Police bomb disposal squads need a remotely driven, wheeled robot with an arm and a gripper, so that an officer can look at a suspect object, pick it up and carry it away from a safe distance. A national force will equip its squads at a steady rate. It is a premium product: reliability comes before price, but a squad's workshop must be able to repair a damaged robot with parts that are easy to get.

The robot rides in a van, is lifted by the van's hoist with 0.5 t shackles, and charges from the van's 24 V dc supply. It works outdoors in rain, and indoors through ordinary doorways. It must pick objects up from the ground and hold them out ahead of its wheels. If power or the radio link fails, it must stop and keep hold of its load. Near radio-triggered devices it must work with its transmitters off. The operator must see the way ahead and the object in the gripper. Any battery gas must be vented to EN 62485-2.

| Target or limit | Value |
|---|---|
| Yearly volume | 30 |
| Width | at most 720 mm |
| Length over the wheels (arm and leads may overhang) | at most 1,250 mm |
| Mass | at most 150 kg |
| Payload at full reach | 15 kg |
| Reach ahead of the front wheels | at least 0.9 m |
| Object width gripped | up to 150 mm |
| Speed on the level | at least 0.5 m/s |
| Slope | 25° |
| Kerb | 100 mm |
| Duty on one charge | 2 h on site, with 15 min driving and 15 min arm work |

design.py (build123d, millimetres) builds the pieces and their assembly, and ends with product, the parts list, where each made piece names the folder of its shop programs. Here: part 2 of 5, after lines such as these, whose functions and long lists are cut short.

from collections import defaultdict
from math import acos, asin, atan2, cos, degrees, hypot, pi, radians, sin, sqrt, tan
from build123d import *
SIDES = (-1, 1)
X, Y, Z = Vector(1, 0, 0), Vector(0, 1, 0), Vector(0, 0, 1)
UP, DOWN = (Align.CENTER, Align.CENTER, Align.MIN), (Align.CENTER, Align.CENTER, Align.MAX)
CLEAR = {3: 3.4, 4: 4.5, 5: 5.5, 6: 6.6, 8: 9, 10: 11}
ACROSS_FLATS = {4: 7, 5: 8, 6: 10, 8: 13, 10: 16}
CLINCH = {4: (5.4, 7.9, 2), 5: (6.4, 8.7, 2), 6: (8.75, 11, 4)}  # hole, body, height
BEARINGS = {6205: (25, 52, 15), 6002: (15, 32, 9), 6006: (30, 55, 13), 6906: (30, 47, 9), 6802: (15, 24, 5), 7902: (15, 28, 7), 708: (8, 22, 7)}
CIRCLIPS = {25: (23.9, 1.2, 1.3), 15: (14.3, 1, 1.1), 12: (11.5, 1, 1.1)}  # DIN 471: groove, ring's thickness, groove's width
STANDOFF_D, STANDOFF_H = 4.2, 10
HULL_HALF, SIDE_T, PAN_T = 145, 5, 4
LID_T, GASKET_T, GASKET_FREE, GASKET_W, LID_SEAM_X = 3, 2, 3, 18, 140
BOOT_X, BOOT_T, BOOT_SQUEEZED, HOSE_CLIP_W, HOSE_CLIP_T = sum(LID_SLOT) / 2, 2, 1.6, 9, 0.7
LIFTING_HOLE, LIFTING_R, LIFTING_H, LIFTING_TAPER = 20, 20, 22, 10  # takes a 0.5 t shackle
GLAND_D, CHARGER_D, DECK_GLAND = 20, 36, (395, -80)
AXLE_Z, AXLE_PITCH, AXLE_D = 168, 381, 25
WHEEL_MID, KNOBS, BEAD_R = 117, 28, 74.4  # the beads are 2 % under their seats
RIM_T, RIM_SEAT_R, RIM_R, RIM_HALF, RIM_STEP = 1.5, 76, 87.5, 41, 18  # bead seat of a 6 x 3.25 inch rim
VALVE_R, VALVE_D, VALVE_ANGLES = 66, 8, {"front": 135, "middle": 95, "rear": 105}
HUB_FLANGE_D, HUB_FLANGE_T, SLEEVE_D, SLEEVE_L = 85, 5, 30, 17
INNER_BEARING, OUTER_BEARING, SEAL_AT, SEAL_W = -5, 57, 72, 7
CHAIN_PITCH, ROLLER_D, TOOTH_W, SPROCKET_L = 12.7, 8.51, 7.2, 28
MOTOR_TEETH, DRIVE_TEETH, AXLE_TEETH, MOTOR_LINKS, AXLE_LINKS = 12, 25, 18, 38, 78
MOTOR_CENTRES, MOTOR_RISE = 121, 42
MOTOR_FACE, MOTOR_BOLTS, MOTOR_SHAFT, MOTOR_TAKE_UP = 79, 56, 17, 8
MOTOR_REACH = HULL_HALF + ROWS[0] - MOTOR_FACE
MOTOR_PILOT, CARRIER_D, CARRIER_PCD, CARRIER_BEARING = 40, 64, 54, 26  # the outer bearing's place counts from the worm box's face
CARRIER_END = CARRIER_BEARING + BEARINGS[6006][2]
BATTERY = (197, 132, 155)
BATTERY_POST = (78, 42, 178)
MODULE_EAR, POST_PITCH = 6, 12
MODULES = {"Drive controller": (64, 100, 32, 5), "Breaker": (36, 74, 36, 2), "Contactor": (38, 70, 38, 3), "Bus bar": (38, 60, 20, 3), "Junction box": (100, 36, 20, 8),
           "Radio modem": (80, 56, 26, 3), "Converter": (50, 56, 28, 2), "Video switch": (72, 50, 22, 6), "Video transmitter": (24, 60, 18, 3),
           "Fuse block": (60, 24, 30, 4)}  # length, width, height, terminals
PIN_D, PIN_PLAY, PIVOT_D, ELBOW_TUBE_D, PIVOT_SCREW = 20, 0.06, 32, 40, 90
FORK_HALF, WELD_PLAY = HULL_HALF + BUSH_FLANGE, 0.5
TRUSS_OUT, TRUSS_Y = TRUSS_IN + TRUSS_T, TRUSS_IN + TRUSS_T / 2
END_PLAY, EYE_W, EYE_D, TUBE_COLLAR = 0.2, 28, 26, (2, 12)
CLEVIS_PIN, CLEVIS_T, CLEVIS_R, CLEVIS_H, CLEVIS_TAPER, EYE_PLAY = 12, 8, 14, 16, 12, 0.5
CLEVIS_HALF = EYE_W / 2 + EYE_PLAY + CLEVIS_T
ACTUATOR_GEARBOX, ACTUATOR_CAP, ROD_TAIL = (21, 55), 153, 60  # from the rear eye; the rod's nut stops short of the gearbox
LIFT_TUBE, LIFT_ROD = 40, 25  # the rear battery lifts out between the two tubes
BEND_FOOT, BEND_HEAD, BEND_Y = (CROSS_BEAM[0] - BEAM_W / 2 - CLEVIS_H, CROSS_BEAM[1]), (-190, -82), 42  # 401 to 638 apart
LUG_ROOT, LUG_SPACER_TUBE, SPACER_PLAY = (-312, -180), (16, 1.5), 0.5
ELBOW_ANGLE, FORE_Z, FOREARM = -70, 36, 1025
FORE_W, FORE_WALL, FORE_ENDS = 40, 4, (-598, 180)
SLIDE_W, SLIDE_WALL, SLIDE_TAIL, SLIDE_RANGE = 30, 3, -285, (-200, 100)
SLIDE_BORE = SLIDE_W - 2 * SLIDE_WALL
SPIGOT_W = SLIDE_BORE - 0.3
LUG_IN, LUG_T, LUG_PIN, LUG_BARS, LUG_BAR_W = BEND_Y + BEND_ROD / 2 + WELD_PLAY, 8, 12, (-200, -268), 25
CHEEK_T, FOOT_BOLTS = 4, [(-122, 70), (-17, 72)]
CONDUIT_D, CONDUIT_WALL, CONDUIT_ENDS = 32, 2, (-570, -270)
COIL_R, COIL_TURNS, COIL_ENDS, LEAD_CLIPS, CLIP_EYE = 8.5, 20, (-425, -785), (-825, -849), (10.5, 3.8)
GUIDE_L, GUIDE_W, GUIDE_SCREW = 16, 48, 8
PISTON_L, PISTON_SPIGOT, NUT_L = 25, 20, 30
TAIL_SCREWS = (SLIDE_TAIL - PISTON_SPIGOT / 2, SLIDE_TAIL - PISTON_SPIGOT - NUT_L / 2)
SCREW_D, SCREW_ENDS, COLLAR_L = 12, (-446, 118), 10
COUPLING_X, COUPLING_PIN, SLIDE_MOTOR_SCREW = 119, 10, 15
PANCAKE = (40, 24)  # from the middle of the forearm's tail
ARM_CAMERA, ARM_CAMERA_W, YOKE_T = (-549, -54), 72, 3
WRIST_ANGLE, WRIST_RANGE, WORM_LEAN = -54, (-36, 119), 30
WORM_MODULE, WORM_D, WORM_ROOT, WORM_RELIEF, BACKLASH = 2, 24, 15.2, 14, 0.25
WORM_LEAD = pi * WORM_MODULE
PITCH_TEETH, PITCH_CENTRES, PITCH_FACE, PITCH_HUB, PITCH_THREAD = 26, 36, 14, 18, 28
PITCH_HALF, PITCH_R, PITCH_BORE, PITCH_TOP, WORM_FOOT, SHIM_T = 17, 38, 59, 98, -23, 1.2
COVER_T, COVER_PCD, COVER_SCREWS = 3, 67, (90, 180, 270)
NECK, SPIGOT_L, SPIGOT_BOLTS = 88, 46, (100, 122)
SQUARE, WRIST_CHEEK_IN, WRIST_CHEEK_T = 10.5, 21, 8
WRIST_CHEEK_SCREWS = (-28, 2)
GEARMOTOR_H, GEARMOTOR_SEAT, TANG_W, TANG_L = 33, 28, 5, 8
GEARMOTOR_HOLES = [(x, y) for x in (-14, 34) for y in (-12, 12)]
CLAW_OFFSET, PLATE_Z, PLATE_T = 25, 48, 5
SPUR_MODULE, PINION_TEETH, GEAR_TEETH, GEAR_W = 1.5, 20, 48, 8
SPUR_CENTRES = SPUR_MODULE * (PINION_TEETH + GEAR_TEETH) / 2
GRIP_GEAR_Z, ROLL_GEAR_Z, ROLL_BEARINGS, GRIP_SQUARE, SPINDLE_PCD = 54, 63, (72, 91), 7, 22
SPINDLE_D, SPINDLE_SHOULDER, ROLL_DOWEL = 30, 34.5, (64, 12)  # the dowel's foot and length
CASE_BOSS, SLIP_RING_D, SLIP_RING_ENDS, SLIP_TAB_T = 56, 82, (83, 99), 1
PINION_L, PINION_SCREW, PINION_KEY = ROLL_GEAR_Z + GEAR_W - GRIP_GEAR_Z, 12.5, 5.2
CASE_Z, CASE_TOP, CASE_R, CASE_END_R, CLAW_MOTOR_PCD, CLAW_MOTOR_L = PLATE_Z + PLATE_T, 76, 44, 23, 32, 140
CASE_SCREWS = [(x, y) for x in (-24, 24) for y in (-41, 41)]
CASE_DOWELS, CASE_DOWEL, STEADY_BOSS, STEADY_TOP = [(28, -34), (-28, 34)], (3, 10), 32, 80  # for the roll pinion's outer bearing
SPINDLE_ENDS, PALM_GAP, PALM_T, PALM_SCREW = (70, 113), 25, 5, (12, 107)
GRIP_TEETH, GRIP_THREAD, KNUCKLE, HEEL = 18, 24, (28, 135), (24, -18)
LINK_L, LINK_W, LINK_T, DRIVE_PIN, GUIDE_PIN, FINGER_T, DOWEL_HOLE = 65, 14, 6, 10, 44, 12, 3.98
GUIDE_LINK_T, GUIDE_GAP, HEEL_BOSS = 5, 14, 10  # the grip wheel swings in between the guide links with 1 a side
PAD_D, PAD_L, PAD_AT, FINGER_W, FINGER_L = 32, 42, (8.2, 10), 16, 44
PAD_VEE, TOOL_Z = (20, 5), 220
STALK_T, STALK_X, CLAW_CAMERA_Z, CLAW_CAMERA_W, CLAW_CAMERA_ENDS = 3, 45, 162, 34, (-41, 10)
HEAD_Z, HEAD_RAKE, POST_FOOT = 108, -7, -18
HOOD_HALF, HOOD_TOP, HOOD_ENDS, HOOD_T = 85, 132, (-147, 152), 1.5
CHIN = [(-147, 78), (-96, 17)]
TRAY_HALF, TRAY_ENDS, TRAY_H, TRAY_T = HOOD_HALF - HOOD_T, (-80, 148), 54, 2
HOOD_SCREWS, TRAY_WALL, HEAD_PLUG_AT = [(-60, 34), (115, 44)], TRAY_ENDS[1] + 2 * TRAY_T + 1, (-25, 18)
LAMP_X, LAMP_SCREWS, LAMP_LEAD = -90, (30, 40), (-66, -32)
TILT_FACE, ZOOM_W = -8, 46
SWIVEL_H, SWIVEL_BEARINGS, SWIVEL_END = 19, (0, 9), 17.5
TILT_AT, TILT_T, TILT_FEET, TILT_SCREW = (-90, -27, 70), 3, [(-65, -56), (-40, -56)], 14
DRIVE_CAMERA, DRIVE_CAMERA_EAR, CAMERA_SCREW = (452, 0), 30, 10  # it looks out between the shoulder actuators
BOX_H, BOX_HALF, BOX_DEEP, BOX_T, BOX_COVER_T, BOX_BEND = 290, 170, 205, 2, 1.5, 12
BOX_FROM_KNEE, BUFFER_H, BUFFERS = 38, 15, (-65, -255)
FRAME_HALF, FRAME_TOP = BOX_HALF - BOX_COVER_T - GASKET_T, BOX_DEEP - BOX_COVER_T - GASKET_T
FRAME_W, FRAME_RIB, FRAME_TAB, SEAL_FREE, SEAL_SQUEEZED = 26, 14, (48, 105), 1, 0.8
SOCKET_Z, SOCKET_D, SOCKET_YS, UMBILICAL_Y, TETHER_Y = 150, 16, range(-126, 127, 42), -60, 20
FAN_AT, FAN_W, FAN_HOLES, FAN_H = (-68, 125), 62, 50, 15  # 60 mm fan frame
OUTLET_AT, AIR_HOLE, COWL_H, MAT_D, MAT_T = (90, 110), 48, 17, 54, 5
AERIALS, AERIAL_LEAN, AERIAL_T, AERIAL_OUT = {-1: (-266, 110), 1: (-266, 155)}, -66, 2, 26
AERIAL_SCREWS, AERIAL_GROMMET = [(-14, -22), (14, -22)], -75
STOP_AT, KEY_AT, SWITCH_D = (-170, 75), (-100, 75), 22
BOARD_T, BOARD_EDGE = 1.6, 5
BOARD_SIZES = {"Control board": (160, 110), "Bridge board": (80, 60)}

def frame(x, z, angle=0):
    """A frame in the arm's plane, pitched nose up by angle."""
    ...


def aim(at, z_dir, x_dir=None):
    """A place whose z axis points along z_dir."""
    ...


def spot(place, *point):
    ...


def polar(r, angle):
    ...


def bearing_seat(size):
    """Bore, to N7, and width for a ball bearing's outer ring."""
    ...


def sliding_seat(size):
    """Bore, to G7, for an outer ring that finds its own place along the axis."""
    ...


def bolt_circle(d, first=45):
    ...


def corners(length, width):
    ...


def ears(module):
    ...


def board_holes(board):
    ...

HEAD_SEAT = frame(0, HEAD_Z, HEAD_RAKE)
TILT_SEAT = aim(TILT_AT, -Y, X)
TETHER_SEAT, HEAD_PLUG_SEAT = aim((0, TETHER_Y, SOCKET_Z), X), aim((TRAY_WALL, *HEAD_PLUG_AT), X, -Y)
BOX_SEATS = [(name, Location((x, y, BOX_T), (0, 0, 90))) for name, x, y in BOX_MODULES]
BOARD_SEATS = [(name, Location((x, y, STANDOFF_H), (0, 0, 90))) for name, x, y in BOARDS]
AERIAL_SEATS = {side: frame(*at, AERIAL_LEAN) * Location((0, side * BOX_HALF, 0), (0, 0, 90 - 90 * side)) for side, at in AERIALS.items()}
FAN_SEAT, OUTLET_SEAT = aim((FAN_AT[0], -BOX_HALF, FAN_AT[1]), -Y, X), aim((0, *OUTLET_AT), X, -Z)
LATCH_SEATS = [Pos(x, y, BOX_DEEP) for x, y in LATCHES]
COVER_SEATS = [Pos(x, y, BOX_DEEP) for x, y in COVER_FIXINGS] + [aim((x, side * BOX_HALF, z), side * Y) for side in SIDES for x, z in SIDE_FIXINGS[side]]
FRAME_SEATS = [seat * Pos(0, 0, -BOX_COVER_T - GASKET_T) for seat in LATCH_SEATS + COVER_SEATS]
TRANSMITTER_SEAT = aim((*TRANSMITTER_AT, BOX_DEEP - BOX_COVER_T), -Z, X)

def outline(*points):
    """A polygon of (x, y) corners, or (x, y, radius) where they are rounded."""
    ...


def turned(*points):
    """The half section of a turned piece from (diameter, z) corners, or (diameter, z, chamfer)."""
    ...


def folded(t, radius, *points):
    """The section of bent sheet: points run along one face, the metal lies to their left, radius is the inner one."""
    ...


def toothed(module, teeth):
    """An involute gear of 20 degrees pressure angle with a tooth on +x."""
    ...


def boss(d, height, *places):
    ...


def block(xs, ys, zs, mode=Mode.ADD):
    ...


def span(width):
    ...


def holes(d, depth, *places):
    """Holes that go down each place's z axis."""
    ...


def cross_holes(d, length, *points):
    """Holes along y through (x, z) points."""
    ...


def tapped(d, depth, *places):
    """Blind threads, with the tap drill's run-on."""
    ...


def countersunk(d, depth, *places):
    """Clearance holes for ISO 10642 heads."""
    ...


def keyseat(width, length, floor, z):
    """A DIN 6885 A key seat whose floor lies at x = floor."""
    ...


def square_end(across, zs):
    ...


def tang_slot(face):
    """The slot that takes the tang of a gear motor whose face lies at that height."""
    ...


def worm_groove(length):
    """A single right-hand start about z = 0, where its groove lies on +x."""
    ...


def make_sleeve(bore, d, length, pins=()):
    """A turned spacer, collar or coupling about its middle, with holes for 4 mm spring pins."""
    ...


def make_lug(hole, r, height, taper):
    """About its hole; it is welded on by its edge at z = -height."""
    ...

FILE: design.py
def make_lifting_eye():
    return make_lug(LIFTING_HOLE, LIFTING_R, LIFTING_H, LIFTING_TAPER)


def make_pivot_tube(d):
    with BuildPart() as tube:
        revolve(turned((PIN_D, -HULL_HALF, 0.5), (d, -HULL_HALF, 0.5), (d, HULL_HALF, 0.5), (PIN_D, HULL_HALF, 0.5)), Axis.Z)
        holes(6, d / 2, aim((d / 2, 0, PIVOT_SCREW), X))
        if d == ELBOW_TUBE_D:  # the forearm's tube is welded into this saddle
            block((FORE_Z - FORE_W / 2, d), span(d), span(FORE_W + WELD_PLAY), Mode.SUBTRACT)
    return tube.part


def make_pin(d, grip, thread, bore=0):
    """A cross pin, tapped at both ends, that stands a little proud of the faces at +-grip."""
    half = grip + WELD_PLAY
    with BuildPart() as pin:
        revolve(turned((bore, -half), (d - PIN_PLAY, -half, 0.8), (d - PIN_PLAY, half, 0.8), (bore, half)), Axis.Z)
        tapped(thread, 2 * thread + 1, *[aim((0, 0, side * half), side * Z) for side in SIDES])
    return pin.part


# ---------------------------------------------------------------- forearm and slide

def make_forearm_tube():
    with BuildPart() as tube:
        with BuildSketch(Plane.YZ.offset(FORE_ENDS[0])):
            RectangleRounded(FORE_W, FORE_W, FORE_WALL)
            Rectangle(FORE_W - 2 * FORE_WALL, FORE_W - 2 * FORE_WALL, mode=Mode.SUBTRACT)
        extrude(amount=FORE_ENDS[1] - FORE_ENDS[0])
        cross_holes(4, FORE_W, (FORE_ENDS[0] + GUIDE_SCREW, 0))
        holes(CLEAR[5], FORE_W, (FORE_ENDS[1] - SLIDE_MOTOR_SCREW, 0, FORE_W / 2))
    return tube.part


def make_forearm_cheek():
    """Doubles the tube at the elbow, holds the pivot tube and carries the camera's foot."""
    with BuildPart() as cheek:
        extrude(Plane.XZ * outline((-193, 48, 3), (-45, 48, 6), (-30, -31, 22), (31, -31, 22), (36, 84, 4), (-193, 84, 3)), amount=CHEEK_T / 2, both=True)
        cross_holes(ELBOW_TUBE_D + 0.4, CHEEK_T, (0, 0))
        cross_holes(CLEAR[8], CHEEK_T, *FOOT_BOLTS)
    return cheek.part


def make_elbow_lug():
    (x, z), top = BEND_HEAD, FORE_Z - FORE_W / 2 + 4
    with BuildPart() as lug:
        with BuildSketch(Plane.XZ):
            add(outline((LUG_ROOT[1], top, 3), (LUG_ROOT[0], top, 3), (x - 9, z - 14, 10), (x + 15, z - 14, 10)))
            add(outline((x - 20, -15, 4), (x - 66, -15, 4), (x - 20, -60, 4)), mode=Mode.SUBTRACT)
        extrude(amount=LUG_T / 2, both=True)
        cross_holes(LUG_PIN, LUG_T, BEND_HEAD)
    return lug.part


def make_lug_bar():
    with BuildPart() as bar:
        Box(LUG_BAR_W, 2 * LUG_IN, LUG_BAR_W)
    return bar.part


def make_camera_yoke():
    half, top = ARM_CAMERA_W / 2, FORE_Z - FORE_W / 2 - YOKE_T
    with BuildPart() as yoke:
        extrude(Plane.YZ.offset(ARM_CAMERA[0] - 26) * folded(YOKE_T, 4, (-half, -92), (-half, top), (half, top), (half, -92)), amount=70)
        cross_holes(CLEAR[8], 2 * (half + YOKE_T), ARM_CAMERA)
    return yoke.part


def make_conduit():
    """The coiled lead draws back into it; its mouths are countersunk."""
    half, bore = (CONDUIT_ENDS[1] - CONDUIT_ENDS[0]) / 2, CONDUIT_D - 2 * CONDUIT_WALL
    with BuildPart() as conduit:
        revolve(turned((bore, -half, 1.5), (CONDUIT_D, -half), (CONDUIT_D, half), (bore, half, 1.5)), Axis.Z)
    return conduit.part


def make_slide_tube():
    with BuildPart() as tube:
        with BuildSketch(Plane.YZ.offset(NECK - FOREARM)):
            RectangleRounded(SLIDE_W, SLIDE_W, SLIDE_WALL)
            Rectangle(SLIDE_BORE, SLIDE_BORE, mode=Mode.SUBTRACT)
        extrude(amount=SLIDE_TAIL + FOREARM - NECK)
        cross_holes(CLEAR[6], SLIDE_W, *[(x - FOREARM, 0) for x in SPIGOT_BOLTS])
        holes(CLEAR[6], SLIDE_W, *[(x, 0, SLIDE_W / 2) for x in LEAD_CLIPS])
        countersunk(4, SLIDE_WALL, *[aim((x, side * SLIDE_W / 2, 0), side * Y) for x in TAIL_SCREWS for side in SIDES])
    return tube.part


def make_front_guide():
    with BuildPart() as guide:
        with BuildSketch():
            RectangleRounded(GUIDE_W, GUIDE_W, 7)
            RectangleRounded(SLIDE_W + 0.3, SLIDE_W + 0.3, SLIDE_WALL + 0.15, mode=Mode.SUBTRACT)
        extrude(amount=GUIDE_L, both=True)
        with BuildSketch():
            RectangleRounded(FORE_W + 0.5, FORE_W + 0.5, FORE_WALL)
        extrude(amount=GUIDE_L, mode=Mode.SUBTRACT)
        cross_holes(CLEAR[4], GUIDE_W, (0, GUIDE_SCREW))
    return guide.part


def make_tail_guide():
    head = FORE_W - 2 * FORE_WALL - 0.4
    with BuildPart() as guide:
        with BuildSketch():
            RectangleRounded(head, head, 3)
        extrude(amount=PISTON_L)
        with BuildSketch():
            RectangleRounded(SPIGOT_W, SPIGOT_W, 2)
        extrude(amount=-PISTON_SPIGOT)
        holes(SCREW_D + 1, PISTON_L + PISTON_SPIGOT, (0, 0, PISTON_L))
        cross_holes(4, SLIDE_BORE, (0, -PISTON_SPIGOT / 2))
    return guide.part


def make_stop_collar():
    return make_sleeve(SCREW_D, 20, COLLAR_L, [0])


def make_coupling():
    return make_sleeve(SCREW_D, 22, 4 * COUPLING_PIN, [-COUPLING_PIN, COUPLING_PIN])


# ---------------------------------------------------------------- wrist

def make_pitch_housing():
    """The worm stands along z; the spigot for the slide tube leaves it at a slant."""
    neck, top = frame(0, 0, -WORM_LEAN), (PITCH_CENTRES, 0, PITCH_TOP)
    low, high = spot(neck, NECK, 0, -17), spot(neck, NECK, 0, 22)
    with BuildPart() as housing:
        with BuildSketch(Plane.XZ):
            Circle(PITCH_R)
            add(outline((0, -30), (46, -30, 4), (54, -20, 6), (54, 12, 10), (low.X, low.Z), (high.X, high.Z, 7), (77, 84, 10), (77, PITCH_TOP), (10, PITCH_TOP, 4), (-22, 20)))
            fillet([v for v in vertices() if abs(hypot(v.X, v.Y) - PITCH_R) < 0.01 and abs(v.Y) > 1], 10)
        extrude(amount=PITCH_HALF, both=True)
        with Locations(neck * Pos(NECK + SPIGOT_L / 2 - 1, 0)):
            Box(SPIGOT_L + 2, SPIGOT_W, SPIGOT_W)
        reliefs = [spot(neck, NECK + 1, 0, side * (SLIDE_BORE / 2 + 5)) for side in SIDES]
        cross_holes(13, 2 * PITCH_HALF, *[(p.X, p.Z) for p in reliefs])
        cross_holes(PITCH_BORE, 2 * PITCH_HALF, (0, 0))
        cross_holes(CLEAR[6], SLIDE_BORE, *[polar(x, WORM_LEAN) for x in SPIGOT_BOLTS])
        holes(*bearing_seat(7902), top)
        holes(25, PITCH_TOP - WORM_FOOT - BEARINGS[708][2], top)
        holes(bearing_seat(708)[0], PITCH_TOP - WORM_FOOT + SHIM_T / 2, top)
        holes(BEARINGS[708][1] - 0.25, PITCH_TOP - WORM_FOOT + SHIM_T, top)
        tapped(4, 9, *[(PITCH_CENTRES + x, y, PITCH_TOP) for x, y in GEARMOTOR_HOLES])
        tapped(3, 9, *[aim((0, side * PITCH_HALF, 0), side * Y, X) * Pos(polar(COVER_PCD / 2, angle)) for side in SIDES for angle in COVER_SCREWS])
    return housing.part


def make_pitch_cover():
    (seat, width), face, inner = bearing_seat(6002), PITCH_HALF + COVER_T, PITCH_HUB / 2
    with BuildPart() as cover:
        revolve(turned((seat, inner, 0.5), (40, inner, 0.5), (40, PITCH_HALF - 3), (PITCH_BORE - 0.05, PITCH_HALF - 3, 0.5), (PITCH_BORE - 0.05, PITCH_HALF), (2 * PITCH_R, PITCH_HALF),
                       (2 * PITCH_R, face, 0.4), (24, face), (24, inner + width), (seat, inner + width)), Axis.Z)
        countersunk(3, COVER_T, *[(*polar(COVER_PCD / 2, angle), face) for angle in COVER_SCREWS])
    return cover.part


def make_pitch_shaft():
    end = WRIST_CHEEK_IN + WRIST_CHEEK_T - 0.3
    with BuildPart() as shaft:
        revolve(turned((0, -end), (15, -end, 0.8), (15, end, 0.8), (0, end)), Axis.Z)
        for side in SIDES:
            square_end(SQUARE - 0.04, (side * WRIST_CHEEK_IN, side * end))
            tapped(5, 12.5, aim((0, 0, side * end), side * Z))
            keyseat(5, 16, side * 4.5, 0)
    return shaft.part


def pitch_worm_blank():
    half, low, high, neck = PITCH_THREAD / 2, WORM_FOOT + BEARINGS[708][2], PITCH_TOP - BEARINGS[7902][2], WORM_ROOT - 0.6
    return turned((0, WORM_FOOT), (8, WORM_FOOT, 0.5), (8, low), (10.5, low), (10.5, -half), (WORM_D, -half), (WORM_D, half), (neck, half), (neck, half + WORM_RELIEF),
                  (18, half + WORM_RELIEF), (18, high), (15, high), (15, PITCH_TOP - 0.5, 0.5), (0, PITCH_TOP - 0.5))


def make_pitch_worm():
    with BuildPart() as worm:
        revolve(pitch_worm_blank(), Axis.Z)
        worm_groove(PITCH_THREAD)
        tang_slot(PITCH_TOP)
    return worm.part


def make_wrist_cheek():
    x = -CLAW_OFFSET
    with BuildPart() as cheek:
        extrude(Plane.XZ * outline((x - 15, -15, 12), (x + 12, -15, 12), (12, PLATE_Z - 8, 10), (12, PLATE_Z), (x - 15, PLATE_Z)), amount=WRIST_CHEEK_T / 2, both=True)
        block((x - SQUARE / 2, x + SQUARE / 2), span(WRIST_CHEEK_T), span(SQUARE), Mode.SUBTRACT)
        tapped(4, 13, *[(at, 0, PLATE_Z) for at in WRIST_CHEEK_SCREWS])
    return cheek.part


def case_outline():
    """Wraps the two middle gears and the two pinions."""
    lean = degrees(asin((CASE_R - CASE_END_R) / SPUR_CENTRES))
    (x0, y0), (x1, y1) = polar(CASE_R, lean), polar(CASE_END_R, lean)
    with BuildSketch(mode=Mode.PRIVATE) as sketch:
        with BuildLine():
            for side in SIDES:
                ThreePointArc((side * x0, -y0), (side * CASE_R, 0), (side * x0, y0))
                ThreePointArc((-x1, side * (SPUR_CENTRES + y1)), (0, side * (SPUR_CENTRES + CASE_END_R)), (x1, side * (SPUR_CENTRES + y1)))
                for end in SIDES:
                    Line((side * x0, end * y0), (side * x1, end * (SPUR_CENTRES + y1)))
        make_face()
    return sketch.sketch


def make_motor_plate():
    with BuildPart() as plate:
        extrude(Plane.XY.offset(PLATE_Z) * case_outline(), amount=PLATE_T)
        holes(14, PLATE_T, *[(0, y, CASE_Z) for y in (-SPUR_CENTRES, 0, SPUR_CENTRES)])
        holes(4, PLATE_T, *[(x, y, CASE_Z) for x, y in CASE_SCREWS])
        holes(CASE_DOWEL[0] - 0.02, PLATE_T, *[(x, y, CASE_Z) for x, y in CASE_DOWELS])
        for side in SIDES:
            holes(22.1, 2.2, aim((0, side * SPUR_CENTRES, PLATE_Z), -Z))
            countersunk(4, PLATE_T, *[(x, side * SPUR_CENTRES + y, CASE_Z) for x, y in bolt_circle(CLAW_MOTOR_PCD)])
            countersunk(4, PLATE_T, *[(x, side * (WRIST_CHEEK_IN + WRIST_CHEEK_T / 2), CASE_Z) for x in WRIST_CHEEK_SCREWS])
    return plate.part


def make_gear_case():
    (seat, width), (inner, outer) = bearing_seat(6906), ROLL_BEARINGS
    with BuildPart() as case:
        extrude(Plane.XY.offset(CASE_Z) * case_outline(), amount=CASE_TOP - CASE_Z)
        boss(CASE_BOSS, outer + width - CASE_TOP, (0, 0, CASE_TOP))
        boss(STEADY_BOSS, STEADY_TOP - CASE_TOP, (0, -SPUR_CENTRES, CASE_TOP))
        with BuildSketch(Plane.XY.offset(CASE_Z)):
            Circle(CASE_R - 4.5)
            with Locations((0, -SPUR_CENTRES), (0, SPUR_CENTRES)):
                Circle(CASE_END_R - 4.5)
        extrude(amount=inner - CASE_Z, mode=Mode.SUBTRACT)
        holes(seat, width, (0, 0, inner + width), (0, 0, outer + width))
        holes(BEARINGS[6906][1] - 4, outer - inner, (0, 0, outer))
        holes(sliding_seat(6802), BEARINGS[6802][2] + 1, aim((0, -SPUR_CENTRES, inner), -Z))
        holes(CASE_DOWEL[0] + 0.02, 8, *[aim((x, y, CASE_Z), -Z) for x, y in CASE_DOWELS])
        holes(CLEAR[4], CASE_TOP - CASE_Z, *[(x, y, CASE_TOP) for x, y in CASE_SCREWS])
        holes(8, 3, *[(x, y, CASE_TOP) for x, y in CASE_SCREWS])
    return case.part


def make_pinion(journal=False):
    """The roll pinion has a journal beyond its teeth, for a bearing in the gear case."""
    (bore, _, width), shoulder = BEARINGS[6802], ROLL_BEARINGS[0] - ROLL_GEAR_Z - GEAR_W
    tip = -shoulder - width if journal else 0
    with BuildPart() as pinion:
        extrude(toothed(SPUR_MODULE, PINION_TEETH), amount=GEAR_W)
        boss(22, PINION_L, (0, 0))
        if journal:
            revolve(turned((0, 0), (17.5, 0), (17.5, -shoulder), (bore, -shoulder), (bore, tip, 0.4), (0, tip)), Axis.Z)
        holes(8, PINION_L - tip, (0, 0, PINION_L))
        block((0, PINION_KEY + 0.2), span(3), (tip, PINION_L), Mode.SUBTRACT)  # DIN 6885 keyway
        holes(4, 11, aim((11, 0, PINION_SCREW), X))
    return pinion.part


def make_roll_gear():
    top = ROLL_BEARINGS[0]
    with BuildPart() as gear:
        extrude(Plane.XY.offset(ROLL_GEAR_Z) * toothed(SPUR_MODULE, GEAR_TEETH), amount=GEAR_W)
        boss(SPINDLE_SHOULDER, top - ROLL_GEAR_Z, (0, 0, ROLL_GEAR_Z))
        holes(SPINDLE_D + 0.05, top - SPINDLE_ENDS[0], (0, 0, top))
        holes(12, top - ROLL_GEAR_Z, (0, 0, top))
        countersunk(4, GEAR_W, *[aim((x, y, ROLL_GEAR_Z), -Z) for x, y in bolt_circle(SPINDLE_PCD)])
        holes(DOWEL_HOLE, GEAR_W, *[aim((x, 0, ROLL_GEAR_Z), -Z) for x in span(SPINDLE_PCD)])
    return gear.part


def make_grip_gear():
    with BuildPart() as gear:
        extrude(toothed(SPUR_MODULE, GEAR_TEETH), amount=GEAR_W - END_PLAY)
        block(span(GRIP_SQUARE), span(GRIP_SQUARE), (0, GEAR_W), Mode.SUBTRACT)
    return gear.part


# ---------------------------------------------------------------- claw

def make_roll_spindle():
    (tail, nose), shoulder = SPINDLE_ENDS, ROLL_BEARINGS[1] + BEARINGS[6906][2]
    with BuildPart() as spindle:
        revolve(turned((12, tail), (SPINDLE_D, tail, 0.5), (SPINDLE_D, shoulder), (SPINDLE_SHOULDER, shoulder), (SPINDLE_SHOULDER, shoulder + 1),
                       (44, shoulder + 1), (44, nose, 0.5), (12, nose, 0.3)), Axis.Z)
        for side in SIDES:
            block((side * PALM_GAP / 2, side * PALM_GAP), span(50), (shoulder + 0.5, nose), Mode.SUBTRACT)
            holes(5, PALM_GAP, aim((PALM_GAP / 2, side * PALM_SCREW[0], PALM_SCREW[1]), X))
        tapped(4, 11, *[aim((x, y, tail), -Z) for x, y in bolt_circle(SPINDLE_PCD)])
        holes(DOWEL_HOLE, 9, *[aim((x, 0, tail), -Z) for x in span(SPINDLE_PCD)])
    return spindle.part


def grip_worm_blank():
    half, tail, collar, neck = GRIP_THREAD / 2, GRIP_GEAR_Z + 0.3 - KNUCKLE[1], SPINDLE_ENDS[1] + 1 - KNUCKLE[1], WORM_ROOT - 0.4
    return turned((0, tail), (9.96, tail, 0.5), (9.96, collar), (neck, collar), (neck, -half), (WORM_D, -half), (WORM_D, half), (0, half))


def make_grip_worm():
    tail = GRIP_GEAR_Z - KNUCKLE[1]
    with BuildPart() as worm:
        revolve(grip_worm_blank(), Axis.Z)
        worm_groove(GRIP_THREAD + WORM_LEAD)
        square_end(GRIP_SQUARE - 0.04, (tail, tail + GEAR_W - END_PLAY))
        tapped(4, 12, aim((0, 0, tail + 0.3), -Z))
    return worm.part


def make_palm_plate():
    """Shoulder screws pass its +y half and screw into its -y half, so one plate serves both faces."""
    (y, z), (out, back) = KNUCKLE, HEEL
    half = [(22, PALM_SCREW[1] - 6, 5), (y + out + 9, z + back - 8, 7), (y + out + 9, z + back + 6, 7), (y + 4, z + 10, 9)]
    with BuildPart() as plate:
        extrude(Plane.YZ.offset(PALM_GAP / 2) * outline(*half, *[(-u, v, r) for u, v, r in half[::-1]]), amount=PALM_T)
        for side, d in zip(SIDES, (5, 6)):
            holes(d, PALM_T, *[aim((PALM_GAP / 2 + PALM_T, side * u, v), X) for u, v in ((y, z), (y + out, z + back))])
            holes(CLEAR[5], PALM_T, aim((PALM_GAP / 2 + PALM_T, side * PALM_SCREW[0], PALM_SCREW[1]), X))
    return plate.part


def make_link(driven):
    with BuildPart() as link:
        with BuildSketch():
            with Locations((LINK_L / 2, 0)):
                SlotCenterToCenter(LINK_L, LINK_W)
        extrude(amount=(LINK_T if driven else GUIDE_LINK_T) / 2, both=True)
        holes(6, LINK_T, (0, 0, LINK_T / 2), (LINK_L, 0, LINK_T / 2))
        holes(DOWEL_HOLE, LINK_T, (DRIVE_PIN if driven else GUIDE_PIN, 0, LINK_T / 2))
    return link.part


def make_link_spacer():
    return make_sleeve(DOWEL_HOLE, 8, GUIDE_GAP)


def make_finger():
    (out, back), inner, outer = HEEL, PAD_AT[0] - FINGER_W / 2, PAD_AT[0] + FINGER_W / 2
    with BuildPart() as finger:
        extrude(outline((-7, -4, 6), (out, back - 9, 6), (out + 10, back + 1, 6), (outer, 7, 6), (outer, FINGER_L, 3), (inner, FINGER_L, 3), (inner, 8, 3.5), (-7, 5, 4)),
                amount=(FINGER_T - END_PLAY) / 2, both=True)
        boss(HEEL_BOSS, GUIDE_GAP - END_PLAY, (out, back, (END_PLAY - GUIDE_GAP) / 2))  # centres the guide links on the grip wheel
        holes(6, GUIDE_GAP, (0, 0, GUIDE_GAP / 2), (out, back, GUIDE_GAP / 2))
    return finger.part


def make_finger_pad():
    """A vee across its inner face seats a handle or a pipe."""
    (width, depth), face = PAD_VEE, -PAD_D / 2
    with BuildPart() as pad:
        Cone(PAD_D / 2, PAD_D / 2 - 0.5, PAD_L, align=UP)
        fillet(pad.edges().sort_by(Axis.Z)[-1], 5)
        with BuildSketch():
            Rectangle(FINGER_W + 0.7, FINGER_T + 0.5)
        extrude(amount=FINGER_L - PAD_AT[1], taper=0.55, mode=Mode.SUBTRACT)
        extrude(Plane.XZ * outline((face, (PAD_L - width) / 2), (face + depth, PAD_L / 2, 2), (face, (PAD_L + width) / 2)), amount=PAD_D / 2, both=True, mode=Mode.SUBTRACT)
    return pad.part


def make_camera_stalk():
    foot, z = PALM_GAP / 2 + PALM_T, PALM_SCREW[1]
    with BuildPart() as stalk:
        extrude(Plane.XZ * folded(STALK_T, 4, (STALK_X, CLAW_CAMERA_Z + 7), (STALK_X, z + 19), (foot, z + 19), (foot, z - 6)), amount=19, both=True)
        holes(CLEAR[5], STALK_T, *[aim((foot + STALK_T, side * PALM_SCREW[0], z), X) for side in SIDES])
        holes(CLEAR[3], STALK_T, *[aim((STALK_X + STALK_T, side * CAMERA_SCREW, CLAW_CAMERA_Z), X) for side in SIDES])
    return stalk.part


# ---------------------------------------------------------------- camera head

def make_camera_foot():
    seat, floor, width = HEAD_SEAT * Pos(0, 0, TRAY_T + POST_FOOT), FORE_Z + FORE_W / 2 + 1, FORE_W - 0.4
    front, rear = spot(seat, -70, 0, 0), spot(seat, 24, 0, 0)
    with BuildPart() as foot:
        extrude(Plane.XZ * outline((-136, floor, 3), (rear.X, floor, 3), (rear.X, rear.Z, 3), (front.X, front.Z, 20), (-136, front.Z, 3)), amount=width / 2, both=True)
        cross_holes(8, width, *FOOT_BOLTS)
        holes(12, 40, seat)
    return foot.part


def swivel_journal():
    """The end of the pan post and of the tilt spindle that runs in a swivel housing."""
    (groove, _, slot), clip = CIRCLIPS[15], SWIVEL_BEARINGS[1] + BEARINGS[6802][2]
    return (17.8, 0), (15, 0), (15, clip), (groove, clip), (groove, clip + slot), (15, clip + slot), (15, SWIVEL_END, 0.5), (0, SWIVEL_END)


def make_pan_post():
    with BuildPart() as post:
        revolve(turned((0, POST_FOOT - 24), (12.04, POST_FOOT - 24, 0.8), (12.04, POST_FOOT), (28, POST_FOOT, 0.5), (28, -4, 1), (17.8, -4), *swivel_journal()), Axis.Z)
        tang_slot(SWIVEL_H)
    return post.part


def make_tilt_spindle():
    with BuildPart() as spindle:
        revolve(turned((0, TILT_FACE), (38, TILT_FACE, 0.5), (38, -TILT_T - 1, 0.5), (17.8, -TILT_T - 1), *swivel_journal()), Axis.Z)
        countersunk(3, 6, *[(side * TILT_SCREW, 0, -TILT_T - 1) for side in SIDES])
        tang_slot(SWIVEL_H)
    return spindle.part


def make_swivel_housing():
    seat, width = bearing_seat(6802)
    with BuildPart() as housing:
        extrude(outline((-20, -18, 5), (40, -18, 5), (40, 18, 5), (-20, 18, 5)), amount=SWIVEL_H)
        holes(21, SWIVEL_H, (0, 0, SWIVEL_H))
        holes(seat, SWIVEL_H - SWIVEL_BEARINGS[1], (0, 0, SWIVEL_H))
        holes(seat, width, (0, 0, width))
        holes(4, SWIVEL_H, *[(x, y, SWIVEL_H) for x, y in GEARMOTOR_HOLES])
    return housing.part

def make_tilt_bracket():
    x, y, z = TILT_AT
    with BuildPart() as bracket:
        extrude(Plane.YZ.offset(x - 20) * folded(TILT_T, 4, (y - 40, TRAY_T), (y + TILT_T, TRAY_T), (y + TILT_T, z + 20)), amount=80)
        block((x - 20, TRAY_ENDS[0] + 2), (y - 40, y + TILT_T), (0, 40), Mode.SUBTRACT)  # stays within the hood's chin
        holes(21, TILT_T, TILT_SEAT)
        countersunk(4, TILT_T, *[TILT_SEAT * aim((u, v, -TILT_T), -Z) for u, v in GEARMOTOR_HOLES])
        holes(CLINCH[4][0], TILT_T, *[(u, v, TRAY_T + TILT_T) for u, v in TILT_FEET])
    return bracket.part


def make_head_tray():
    front, rear = TRAY_ENDS
    with BuildPart() as tray:
        extrude(Plane.YZ.offset(front) * folded(TRAY_T, TRAY_T, (-TRAY_HALF, TRAY_H), (-TRAY_HALF, 0), (TRAY_HALF, 0), (TRAY_HALF, TRAY_H)), amount=rear - front)
        extrude(Plane.XZ * folded(TRAY_T, TRAY_T, (rear - 1, 0), (TRAY_WALL, 0), (TRAY_WALL, 40)), amount=TRAY_HALF - 2 * TRAY_T - 1, both=True)
        holes(21, TRAY_T, (0, 0, TRAY_T))
        holes(SOCKET_D + 0.2, TRAY_T, HEAD_PLUG_SEAT)
        holes(CLEAR[4], TRAY_T, *[(x, y, TRAY_T) for x, y in GEARMOTOR_HOLES + TILT_FEET])
        cross_holes(CLINCH[4][0], 2 * TRAY_HALF, *HOOD_SCREWS)
    return tray.part


def make_hood():
    """A sun and rain shade, open at the front: the sealed camera looks out through its own flat port."""
    (front, rear), wall, hem = HOOD_ENDS, HOOD_ENDS[1] + 2 * HOOD_T + 0.5, 35
    with BuildPart() as hood:
        extrude(Plane.YZ.offset(front) * folded(HOOD_T, HOOD_T, (HOOD_HALF, 0), (HOOD_HALF, HOOD_TOP), (-HOOD_HALF, HOOD_TOP), (-HOOD_HALF, 0)), amount=rear - front)
        extrude(Plane.XZ * outline(*CHIN, (rear, hem), (rear, -1), (front, -1)), amount=HOOD_HALF, both=True, mode=Mode.SUBTRACT)
        extrude(Plane.XZ * folded(HOOD_T, HOOD_T, (wall, hem), (wall, HOOD_TOP), (rear - 1, HOOD_TOP)), amount=HOOD_HALF - 2 * HOOD_T - 1, both=True)
        cross_holes(CLEAR[4], 2 * HOOD_HALF, *HOOD_SCREWS)
        holes(CLEAR[4], HOOD_T, *[(LAMP_X + x, y, HOOD_TOP) for x, y in corners(*LAMP_SCREWS)])
        holes(8, HOOD_T, (*LAMP_LEAD, HOOD_TOP))
    return hood.part


# ---------------------------------------------------------------- white box

def make_box_tray():
    """Floor and end walls; the walls follow the frame's round corners."""
    with BuildPart() as tray:
        extrude(Plane.XZ * folded(BOX_T, BOX_T, (-BOX_H, FRAME_TOP), (-BOX_H, 0), (0, 0), (0, FRAME_TOP)), amount=FRAME_HALF, both=True)
        fillet(tray.edges().filter_by(Axis.X).group_by(Axis.Z)[-1], BOX_BEND - GASKET_T)
        holes(CLEAR[4], BOX_T, *[(x, side * TRUSS_Y, BOX_T) for x in BUFFERS for side in SIDES])
        holes(CLINCH[4][0], BOX_T, *[seat * Pos(p) for name, seat in BOX_SEATS for p in ears(name)])
        holes(STANDOFF_D, STANDOFF_H, *[seat * Pos(p) for name, seat in BOARD_SEATS for p in board_holes(name)])
        holes(SOCKET_D + 0.2, BOX_T, *[aim((-BOX_H, y, SOCKET_Z), -X) for y in SOCKET_YS], TETHER_SEAT)
        holes(GLAND_D + 0.2, BOX_T, aim((0, UMBILICAL_Y, SOCKET_Z), X))
        holes(AIR_HOLE, BOX_T, OUTLET_SEAT)
        holes(CLEAR[4], BOX_T, *[OUTLET_SEAT * Pos(p) for p in corners(FAN_HOLES, FAN_HOLES)])
    return tray.part


def box_rim(out, t, inset, hole):
    """A rim under the cover's whole edge, with a rib under its middle: t thick, with its outer face so far out from the frame's, and set in from the tray's outside by inset."""
    half, top, (tab, tab_half) = FRAME_HALF + out, FRAME_TOP + out, FRAME_TAB
    window = [(FRAME_W - BOX_H, FRAME_RIB / 2, 5), (FRAME_W - BOX_H, BOX_HALF), (-FRAME_W, BOX_HALF), (-FRAME_W, tab_half, 5), (-tab, tab_half, 5), (-tab, FRAME_RIB / 2, 5)]
    with BuildPart() as rim:
        extrude(Plane.YZ.offset(-inset) * folded(t, BOX_BEND - GASKET_T + out - t, (half, inset), (half, top), (-half, top), (-half, inset)), amount=2 * inset - BOX_H)
        fillet(rim.edges().filter_by(Axis.Y).group_by(Axis.Z)[0], BOX_T)
        for side in SIDES:
            extrude(Plane.XY.offset(FRAME_W) * outline(*[(p[0], side * p[1], *p[2:]) for p in window]), amount=BOX_DEEP, dir=Z, mode=Mode.SUBTRACT)
        holes(hole, t, *[seat * Pos(0, 0, out) for seat in FRAME_SEATS])
        holes(8, t, *[dict(BOX_SEATS)["Fuse block"] * Pos(*p, top - BOX_T) for p in ears("Fuse block")])  # for the driver
    return rim.part


def make_box_frame():
    """The tray's flange, seam welded to it all round."""
    return box_rim(0, BOX_T, BOX_T, CLINCH[4][0])


def make_box_gasket():
    """One ring of closed-cell sponge without a joint."""
    return box_rim(GASKET_FREE, GASKET_FREE, 0.5, CLEAR[4])


def make_box_cover():
    with BuildPart() as cover:
        extrude(Plane.YZ * folded(BOX_COVER_T, BOX_BEND, (BOX_HALF, 0), (BOX_HALF, BOX_DEEP), (-BOX_HALF, BOX_DEEP), (-BOX_HALF, 0)), amount=-BOX_H)
        holes(CLEAR[4], BOX_COVER_T, *LATCH_SEATS, *COVER_SEATS, *[TRANSMITTER_SEAT * Pos(p) for p in ears("Video transmitter")])
        holes(AIR_HOLE, BOX_COVER_T, FAN_SEAT)
        holes(CLEAR[4], BOX_COVER_T, *[FAN_SEAT * Pos(p) for p in corners(FAN_HOLES, FAN_HOLES)])
        for seat in AERIAL_SEATS.values():
            holes(CLEAR[4], BOX_COVER_T, *[seat * aim((x, 0, z), Y) for x, z in AERIAL_SCREWS])
            holes(8, BOX_COVER_T, seat * aim((0, 0, AERIAL_GROMMET), Y))
        holes(SWITCH_D + 0.3, BOX_COVER_T, *[aim((x, BOX_HALF, z), Y) for x, z in (STOP_AT, KEY_AT)])
    return cover.part


def make_aerial_bracket(length):
    with BuildPart() as bracket:
        extrude(Plane.YZ * folded(AERIAL_T, AERIAL_T, (2 * AERIAL_OUT, 0), (0, 0), (0, -32)), amount=length / 2, both=True)
        fillet(bracket.edges().filter_by(Axis.Z).group_by(Axis.Y)[-1], 8)
        holes(10.2, AERIAL_T, (0, AERIAL_OUT))
        holes(CLEAR[4], AERIAL_T, *[aim((x, AERIAL_T, z), Y) for x, z in AERIAL_SCREWS])
    return bracket.part


def make_board(name):
    with BuildPart() as board:
        Box(*BOARD_SIZES[name], BOARD_T, align=UP)
        holes(3.2, BOARD_T, *[(x, y, BOARD_T) for x, y in board_holes(name)])
    return board.part


# ---------------------------------------------------------------- standard parts

def hexagon(across, z, height, mode=Mode.ADD):
    extrude(Plane.XY.offset(z) * outline(*[polar(across / sqrt(3), angle) for angle in range(0, 360, 60)]), amount=height, mode=mode)


def make_screw(kind, d, length):
    with BuildPart() as screw:
        Cylinder(d / 2, length, align=DOWN)
        if kind == "Hex":
            hexagon(ACROSS_FLATS[d], 0, 0.65 * d)
        elif kind == "Cap":
            boss({3: 5.5, 4: 7, 5: 8.5, 6: 10, 8: 13}[d], d, (0, 0))
            hexagon(0.8 * d, d / 2, d, Mode.SUBTRACT)
        elif kind == "Button":
            r = {3: 5.7, 4: 7.6, 5: 9.5, 6: 10.5, 8: 14}[d] / 2
            revolve(Plane.XZ * outline((0, 0), (r, 0), (r, 0.1 * d), (0.55 * r, 0.55 * d, 0.5 * r), (0, 0.55 * d)), Axis.Z)
            hexagon(0.62 * d, 0.2 * d, d, Mode.SUBTRACT)
        elif kind == "Countersunk":
            Cone(d / 2, 1.12 * d, 0.62 * d, align=DOWN)
            hexagon(0.62 * d, -0.4 * d, d, Mode.SUBTRACT)
        else:
            hexagon(d / 2, -0.4 * d, d, Mode.SUBTRACT)
    return screw.part


def make_shoulder_screw(length):
    with BuildPart() as screw:
        revolve(turned((0, 4.5), (10, 4.5, 0.5), (10, 0), (5.96, 0), (5.96, -length), (5, -length), (5, -length - 9.5), (0, -length - 9.5)), Axis.Z)
        hexagon(3, 2, 3, Mode.SUBTRACT)
    return screw.part


def make_thumb_screw():
    with BuildPart() as screw:
        revolve(turned((0, 5), (24, 5, 1.2), (24, 0), (4, 0), (4, -10), (0, -10)), Axis.Z)
        block(span(16), span(2), (3.5, 5), Mode.SUBTRACT)
    return screw.part


def make_wing_screw():
    with BuildPart() as screw:
        revolve(turned((0, 7), (9, 7), (12, 0), (6, 0), (6, -20), (0, -20)), Axis.Z)
        for side in SIDES:
            extrude(Plane.XZ * outline((side * 3, 1), (side * 18, 7, 5), (side * 12, 19, 4), (side * 3, 6)), amount=1, both=True)
    return screw.part


def make_clevis_pin():
    """About the middle of its fork, with the head toward +z."""
    (groove, _, slot), d, clip = CIRCLIPS[CLEVIS_PIN], CLEVIS_PIN - PIN_PLAY, -CLEVIS_HALF - END_PLAY
    with BuildPart() as pin:
        revolve(turned((0, CLEVIS_HALF + 4), (18, CLEVIS_HALF + 4, 1), (18, CLEVIS_HALF), (d, CLEVIS_HALF), (d, clip), (groove, clip), (groove, clip - slot), (d, clip - slot),
                       (d, CLEVIS_HALF - 50, 1), (0, CLEVIS_HALF - 50)), Axis.Z)
    return pin.part


def make_nut(d, across, height, collar=0):
    with BuildPart() as nut:
        hexagon(across, 0, height)
        if collar:
            boss(across - 0.6, collar, (0, 0, height))
        holes(d, height + collar, (0, 0, height + collar))
    return nut.part


def make_ring(bore, d, height):
    with BuildPart() as ring:
        boss(d, height, (0, 0))
        if bore:
            holes(bore, height, (0, 0, height))
    return ring.part


def make_bush(bore, d, length, flange, t):
    """A flanged bush or a clinch nut: the flange stands on z = 0."""
    with BuildPart() as bush:
        revolve(turned((bore, t - length), (d, t - length), (d, 0), (flange, 0), (flange, t), (bore, t, 0.3)), Axis.Z)
    return bush.part


def make_clinch_nut(d):
    hole, body, height = CLINCH[d]
    return make_bush(d, hole, height + 0.9, body, height)


def make_bearing_ring(size, outer):
    bore, d, width = BEARINGS[size]
    race = bore + 0.32 * (d - bore)
    seat, gap = (d, race + 0.4) if outer else (bore, race)
    with BuildPart() as ring:
        revolve(turned((seat, 0, 0.3), (gap, 0), (gap, width), (seat, width, 0.3)), Axis.Z)
        if outer:  # the seals lie below the faces
            holes(d - 0.3 * (d - bore), 0.3, (0, 0, 0.3), (0, 0, width))
    return ring.part


def make_lip_seal():
    with BuildPart() as seal:
        revolve(turned((52, 0), (52, SEAL_W), (34, SEAL_W), (SLEEVE_D, 3), (SLEEVE_D, 2), (35, 2), (36, 5), (49, 5), (49, 0)), Axis.Z)
    return seal.part


def make_circlip(d):
    groove, t, _ = CIRCLIPS[d]
    with BuildPart() as clip:
        boss(groove + 5, t, (0, 0))
        block((groove / 2 - 1, groove / 2 + 3.6), span(8), (0, t))
        holes(groove, t, (0, 0, t))
        block((0, d), span(1.5), (0, t), Mode.SUBTRACT)
    return clip.part


def make_key(width, height, length):
    with BuildPart() as key:
        with BuildSketch():
            SlotOverall(length, width)
        extrude(amount=height)
    return key.part


def make_cable_clip():
    with BuildPart() as clip:
        extrude(Plane.YZ * outline((-16, 0), (16, 0), (16, 2), (0, 10, 8), (-16, 2)), amount=12, both=True)
        holes(5.5, 24, aim((12, 0, 4), X))
    return clip.part


def make_p_clip():
    with BuildPart() as clip:
        block(span(12), (-7, CLIP_EYE[0]), (0, 1.6))
        boss(2 * CLIP_EYE[1] - 0.1, 12, aim((-6, *CLIP_EYE), X))
        holes(6, 12, aim((6, *CLIP_EYE), X))
        holes(CLEAR[6], 1.6, (0, 0, 1.6))
    return clip.part


def make_hose_clip():
    """Drawn tight on a boot's cuff, with its worm screw on +x."""
    bore = LIFT_TUBE + TUBE_COLLAR[0] + 2 * BOOT_SQUEEZED
    with BuildPart() as clip:
        boss(bore + 2 * HOSE_CLIP_T, HOSE_CLIP_W, (0, 0))
        block((bore / 2 - 2, bore / 2 + 5), span(16), (0, HOSE_CLIP_W))
        boss(HOSE_CLIP_W - 1, 16, aim((bore / 2 + 5, 8, HOSE_CLIP_W / 2), -Y))
        boss(7, 23, aim((bore / 2 + 5, 8, HOSE_CLIP_W / 2), -Y))
        holes(bore, HOSE_CLIP_W, (0, 0, HOSE_CLIP_W))
    return clip.part


def make_grommet(hole, bore, panel):
    with BuildPart() as grommet:
        revolve(turned((bore, 2, 0.5), (hole + 4, 2, 1), (hole + 4, 0), (hole, 0), (hole, -panel), (hole + 4, -panel), (hole + 4, -panel - 2, 1), (bore, -panel - 2, 0.5)), Axis.Z)
    return grommet.part


def make_buffer():
    with BuildPart() as buffer:
        boss(15, BUFFER_H, (0, 0))
        boss(4, 10, (0, 0, -10))
        holes(4, 6, (0, 0, BUFFER_H))
    return buffer.part


# ---------------------------------------------------------------- bought drive parts

def make_tyre():
    skin = [(BEAD_R, 33), (BEAD_R, RIM_HALF, 3), (RIM_R + 0.5, RIM_HALF), (RIM_R + 1, 47), (120, 70, 42), (156, 41, 28)]
    lining = [(88, 35), (120, 63, 34), (151, 37, 24)]
    rows = [(0, [(159, -8), (AXLE_Z, -7), (AXLE_Z, 7), (159, 8)])]
    for side in SIDES:
        rows += [(0.5, [(157, side * 12), (166.5, side * 13), (163, side * 29), (154, side * 28)]),
                 (0, [(153, side * 32), (161, side * 35), (155, side * 47), (144, side * 55), (139, side * 50), (148, side * 41)])]
    with BuildPart() as tyre:
        half = [*lining[::-1], *skin]
        revolve(Plane.XZ * outline(*half, (164, 0, 80), *[(p[0], -p[1], *p[2:]) for p in half[::-1]], (158, 0, 70)), Axis.Z)
        knobs = [(shift, Solid.revolve((Plane.XZ * outline(*section)).face(), 210 / KNOBS, Axis.Z)) for shift, section in rows]
        add([knob.rotate(Axis.Z, (360 * (k + shift) - 105) / KNOBS) for shift, knob in knobs for k in range(KNOBS)])
    return tyre.part


def make_valve():
    with BuildPart() as valve:
        revolve(turned((0, -3), (11, -3), (11, 0), (VALVE_D, 0), (VALVE_D, 8), (6, 12), (6, 15), (7.6, 15), (7.6, 24, 1), (0, 24)), Axis.Z)
    return valve.part


def pitch_radius(teeth):
    return CHAIN_PITCH / 2 / sin(pi / teeth)


def make_sprocket(teeth, bore, hub, key, length=SPROCKET_L, journal=None):
    """Teeth from z = 0, the hub beyond them, which may end in a journal; a tooth gap and the keyway lie on +x."""
    r, seat = pitch_radius(teeth), 0.505 * ROLLER_D
    with BuildPart() as sprocket:
        with BuildSketch():
            Circle(r + 2.6)
            with PolarLocations(r, teeth):
                Circle(seat, mode=Mode.SUBTRACT)
                Polygon((-1.5, -4), (4, -6.2), (4, 6.2), (-1.5, 4), align=None, mode=Mode.SUBTRACT)
        extrude(amount=TOOTH_W)
        boss(journal or hub, length, (0, 0))
        if journal:
            boss(hub, MOTOR_REACH - CARRIER_END, (0, 0))
        holes(bore + 0.03, length, (0, 0, length))
        block((0, bore / 2 + 0.42 * key), span(key), (0, length), Mode.SUBTRACT)
    return sprocket.part


def chain_pins(large, small, links, centres, gap=90):
    """The pins' places, clockwise; the large sprocket is at the origin with a tooth gap at that angle."""
    r1, r2 = pitch_radius(large), pitch_radius(small)
    lean = degrees(asin((r1 - r2) / centres))
    wraps = large * (0.5 + lean / 180), small * (0.5 - lean / 180)
    run, far, pins = (links - sum(wraps)) / 2, Vector(centres, 0), []
    for k in range(links):
        s = k + ((90 - lean - gap) * large / 360) % 1
        if s < run:
            pins.append(Vector(polar(r1, 90 - lean)) * (1 - s / run) + (far + polar(r2, 90 - lean)) * (s / run))
        elif (s := s - run) < wraps[1]:
            pins.append(far + polar(r2, 90 - lean - s * 360 / small))
        elif (s := s - wraps[1]) < run:
            pins.append((far + polar(r2, lean - 90)) * (1 - s / run) + Vector(polar(r1, lean - 90)) * (s / run))
        else:
            pins.append(Vector(polar(r1, lean - 90 - (s - run) * 360 / large)))
    return pins


AXLE_CHAIN = chain_pins(AXLE_TEETH, AXLE_TEETH, AXLE_LINKS, AXLE_PITCH)
MOTOR_CHAIN = chain_pins(DRIVE_TEETH, MOTOR_TEETH, MOTOR_LINKS, MOTOR_CENTRES, 90 - MOTOR_RISE)


def make_chain(pins):
    links = [Location((p + q) / 2, (0, 0, degrees(atan2(q.Y - p.Y, q.X - p.X)))) for p, q in zip(pins, pins[1:] + pins[:1])]
    plate = make_key(11.8, 1.7, CHAIN_PITCH + 11.8).solid()
    with BuildPart() as chain:
        with Locations(*pins):
            Cylinder(ROLLER_D / 2, 12)
        add([plate.moved(link * Pos(0, 0, side * (4.75 + 1.8 * (k % 2)) - 0.85)) for k, link in enumerate(links) for side in SIDES])
    return chain.part


def hobbed_gap(r, z):
    """The section at height z of the tooth gap on +x that a hob like the worm leaves in a wheel of pitch radius r."""
    worm_r, hob_r = WORM_D / 2 - WORM_MODULE, WORM_D / 2 + 0.2 * WORM_MODULE

    def swept(q, side, angle):
        """The angle of the wheel up to which the hob's flank cuts, as radius q passes that angle."""
        x, y = polar(q, angle)
        half = WORM_LEAD / 4 + BACKLASH / 2 - (hypot(r + worm_r - x, z) - worm_r) * tan(radians(20))
        return angle - degrees((y - half - side * WORM_LEAD * atan2(z, r + worm_r - x) / (2 * pi)) / r)

    def flank(q, side):
        reach = degrees(acos(min(1, root / q)))
        return polar(q, side * max(swept(q, side, reach * k / 20) for k in range(-20, 21)))

    root, top = r + worm_r - sqrt(hob_r ** 2 - z ** 2), r + 1.8 * WORM_MODULE
    flanks = [[flank(root + (top - root) * share, side) for share in (0.02, 0.25, 0.5, 0.75, 1)] for side in SIDES]
    with BuildSketch(Plane.XY.offset(z), mode=Mode.PRIVATE) as gap:
        with BuildLine():
            for points in flanks:
                Spline(*points)
            for end in (0, -1):
                Line(*[points[end] for points in flanks])
        make_face()
    return gap.sketch


def worm_rim(teeth, width, turn=0):
    """The throated rim of a worm wheel about z = 0, with a tooth at that angle."""
    r, worm_r = WORM_MODULE * teeth / 2, WORM_D / 2 - WORM_MODULE
    Cylinder(r + 1.5 * WORM_MODULE, width)
    Torus(r + worm_r, worm_r - WORM_MODULE, mode=Mode.SUBTRACT)
    gap = loft([hobbed_gap(r, (width + 0.2) * k / 4) for k in range(-2, 3)], mode=Mode.PRIVATE)
    add([gap.rotate(Axis.Z, turn + 360 * (k + 0.5) / teeth) for k in range(teeth)], mode=Mode.SUBTRACT)


def make_pitch_wheel():
    with BuildPart() as wheel:
        worm_rim(PITCH_TEETH, PITCH_FACE)
        Cylinder(11, PITCH_HUB)
        Cylinder(7.51, PITCH_HUB, mode=Mode.SUBTRACT)
        block(span(19.6), span(5), span(PITCH_HUB), Mode.SUBTRACT)  # two DIN 6885 keyways
    return wheel.part


def make_grip_wheel():
    """Its teeth stand a quarter pitch off the drive pin, so that one wheel suits both sides of the worm."""
    with BuildPart() as wheel:
        worm_rim(GRIP_TEETH, FINGER_T, 90 / GRIP_TEETH)
        holes(6, FINGER_T, (0, 0, FINGER_T / 2))
        holes(DOWEL_HOLE, FINGER_T, (DRIVE_PIN, 0, FINGER_T / 2))
    return wheel.part


def make_drive_motor():
    """Worm box about the output's axis, z; motor and brake lie along +x."""
    with BuildPart() as motor:
        with BuildSketch():
            RectangleRounded(80, 84, 10)
        extrude(amount=-72)
        revolve(Pos(0, 0, -36) * outline((38, 0), (38, 36), (156, 36, 4), (156, 30), (188, 30, 5), (188, 0)), Axis((0, 0, -36), X))
        boss(MOTOR_PILOT, 4, (0, 0))
        block((-16, 16), (-48, 48), (-46, -26))  # terminal boxes
        holes(MOTOR_SHAFT + 0.2, 34, (0, 0, 4))
        holes(8, 14, *corners(MOTOR_BOLTS, MOTOR_BOLTS))
    return motor.part


def make_drive_shaft():
    with BuildPart() as shaft:
        boss(MOTOR_SHAFT, MOTOR_REACH + 29.5, (0, 0, -30))
        boss(22, MOTOR_REACH - SPROCKET_L - 5, (0, 0, 5))
        keyseat(5, 20, MOTOR_SHAFT / 2 - 3, MOTOR_REACH - SPROCKET_L / 2)
        holes(6, 14, (0, 0, MOTOR_REACH))
    return shaft.part


def tube_end(closed, rod):
    return closed - rod + 3


def make_actuator(closed, tube, rod, motor, motor_at):
    """A screw actuator along z from its rear eye, with its motor beside the tube."""
    with BuildPart() as actuator:
        with BuildSketch(Plane.XY.offset(ACTUATOR_GEARBOX[0])):
            SlotCenterPoint(Vector(motor_at) / 2, motor_at, max(tube, motor) + 4)
        extrude(amount=ACTUATOR_GEARBOX[1] - ACTUATOR_GEARBOX[0])
        fillet(actuator.edges().filter_by(Plane.XY), 2.5)
        boss(EYE_D, EYE_W, aim((0, -EYE_W / 2, 0), Y))
        block(span(EYE_D), span(EYE_W), (0, 22))
        cross_holes(CLEVIS_PIN + 0.05, EYE_W, (0, 0))
        end, (proud, collar) = tube_end(closed, rod), TUBE_COLLAR
        revolve(turned((0, 50), (tube, 50), (tube, end - collar), (tube + proud, end - collar), (tube + proud, end, 2), (0, end)), Axis.Z)
        revolve(Pos(motor_at) * turned((0, 50), (motor, 50), (motor, 145, 3), (10, 145), (10, ACTUATOR_CAP), (0, ACTUATOR_CAP)), Axis((*motor_at, 0), Z))
        holes(rod + 0.2, end - ROD_TAIL, (0, 0, end))
    return actuator.part


def make_actuator_rod(closed, rod, pin, eye, width):
    with BuildPart() as ram:
        boss(rod, closed - ROD_TAIL - 8, (0, 0, ROD_TAIL - closed))
        boss(eye, width, aim((0, -width / 2, 0), Y))
        cross_holes(pin + 0.05, 2 * width, (0, 0))
    return ram.part


def make_slide_motor():
    """A pancake motor on a worm box."""
    disc = Pos(PANCAKE[0], 0, PANCAKE[1]) * Rot(90, 0, 0)
    with BuildPart() as motor:
        block((0, 88), span(44), (-22, 40))
        fillet(motor.edges().filter_by(Axis.X), 8)
        block((-28, 0), span(31.7), span(31.7))
        revolve(disc * turned((0, 21), (100, 21, 2), (100, 42, 4), (66, 44), (60, 52), (24, 53), (20, 59), (0, 59)), Axis(disc.position, Y))
        holes(SCREW_D + 0.2, 40, aim((-28, 0, 0), -X))
        holes(5, 9, *[aim((-SLIDE_MOTOR_SCREW, 0, side * 15.85), side * Z) for side in SIDES])
    return motor.part


def make_pinned_rod(ends, pins):
    """The lead screw or its motor's shaft, along z."""
    with BuildPart() as rod:
        boss(SCREW_D - 0.04, ends[1] - ends[0], (0, 0, ends[0]))
        cross_holes(4, SCREW_D + 2, *[(0, z) for z in pins])
    return rod.part


def make_lead_nut():
    with BuildPart() as nut:
        Box(SPIGOT_W, SPIGOT_W, NUT_L)
        chamfer(nut.edges(), 1)
        Hole(SCREW_D / 2 + 0.05)
        cross_holes(4, SLIDE_BORE, (0, 0))
    return nut.part


def make_gearmotor():
    """A small worm gear motor that lies on z = 0, its can along +x."""
    with BuildPart() as motor:
        extrude(outline((-19, -20, 4), (40, -20, 4), (40, 20, 4), (-19, 20, 4)), amount=GEARMOTOR_H)
        can = aim((40, 0, GEARMOTOR_H / 2), X)
        revolve(can * turned((0, 0), (32, 0), (32, 52, 2), (10, 52), (10, 55), (0, 55)), Axis(can.position, X))
        holes(23, 1, (0, 0, 1))
        holes(10.2, 20, (0, 0, 20))
        holes(CLEAR[4], GEARMOTOR_H, *[(x, y, GEARMOTOR_H) for x, y in GEARMOTOR_HOLES])
        holes(7.6, GEARMOTOR_H - GEARMOTOR_SEAT, *[(x, y, GEARMOTOR_H) for x, y in GEARMOTOR_HOLES])
    return motor.part


def make_tang_shaft():
    with BuildPart() as shaft:
        boss(10, 20 + TANG_L, (0, 0, -TANG_L))
        for side in SIDES:
            block(span(12), (side * TANG_W / 2, side * 6), (-TANG_L, 0), Mode.SUBTRACT)
    return shaft.part


def make_claw_motor():
    """Gear head, motor, and a cap over brake and encoder."""
    with BuildPart() as motor:
        revolve(turned((8.2, 2), (22, 2), (22, 0), (42, 0, 0.5), (42, -50), (40, -50), (40, -52), (42, -52), (42, -117, 1), (38, -117),
                       (38, -CLAW_MOTOR_L, 2), (0, -CLAW_MOTOR_L), (0, -10), (8.2, -10)), Axis.Z)
        holes(4, 9, *bolt_circle(CLAW_MOTOR_PCD))
    return motor.part


def make_claw_motor_shaft():
    with BuildPart() as shaft:
        boss(7.98, 32, (0, 0, -10))
        block((0, PINION_KEY), span(2.98), (7, 21))  # its 3 x 3 key
    return shaft.part


# ---------------------------------------------------------------- bought electrics

def make_battery():
    x, y, top = BATTERY_POST
    with BuildPart() as battery:
        Box(*BATTERY, align=UP)
        fillet(battery.edges().filter_by_position(Axis.Z, 1, BATTERY[2]), 5)
        for side in SIDES:
            boss(26, 5, (side * x, y, BATTERY[2]))
            block((side * x - 8, side * x + 8), (y - 4, y + 4), (BATTERY[2], top))
    return battery.part


def terminal(module, k):
    """The tip of a module's terminal."""
    length, width, height, count = MODULES[module]
    return aim(((k - (count - 1) / 2) * min(POST_PITCH, length / count), width / 2 + 5, height / 2 + 2), Y)
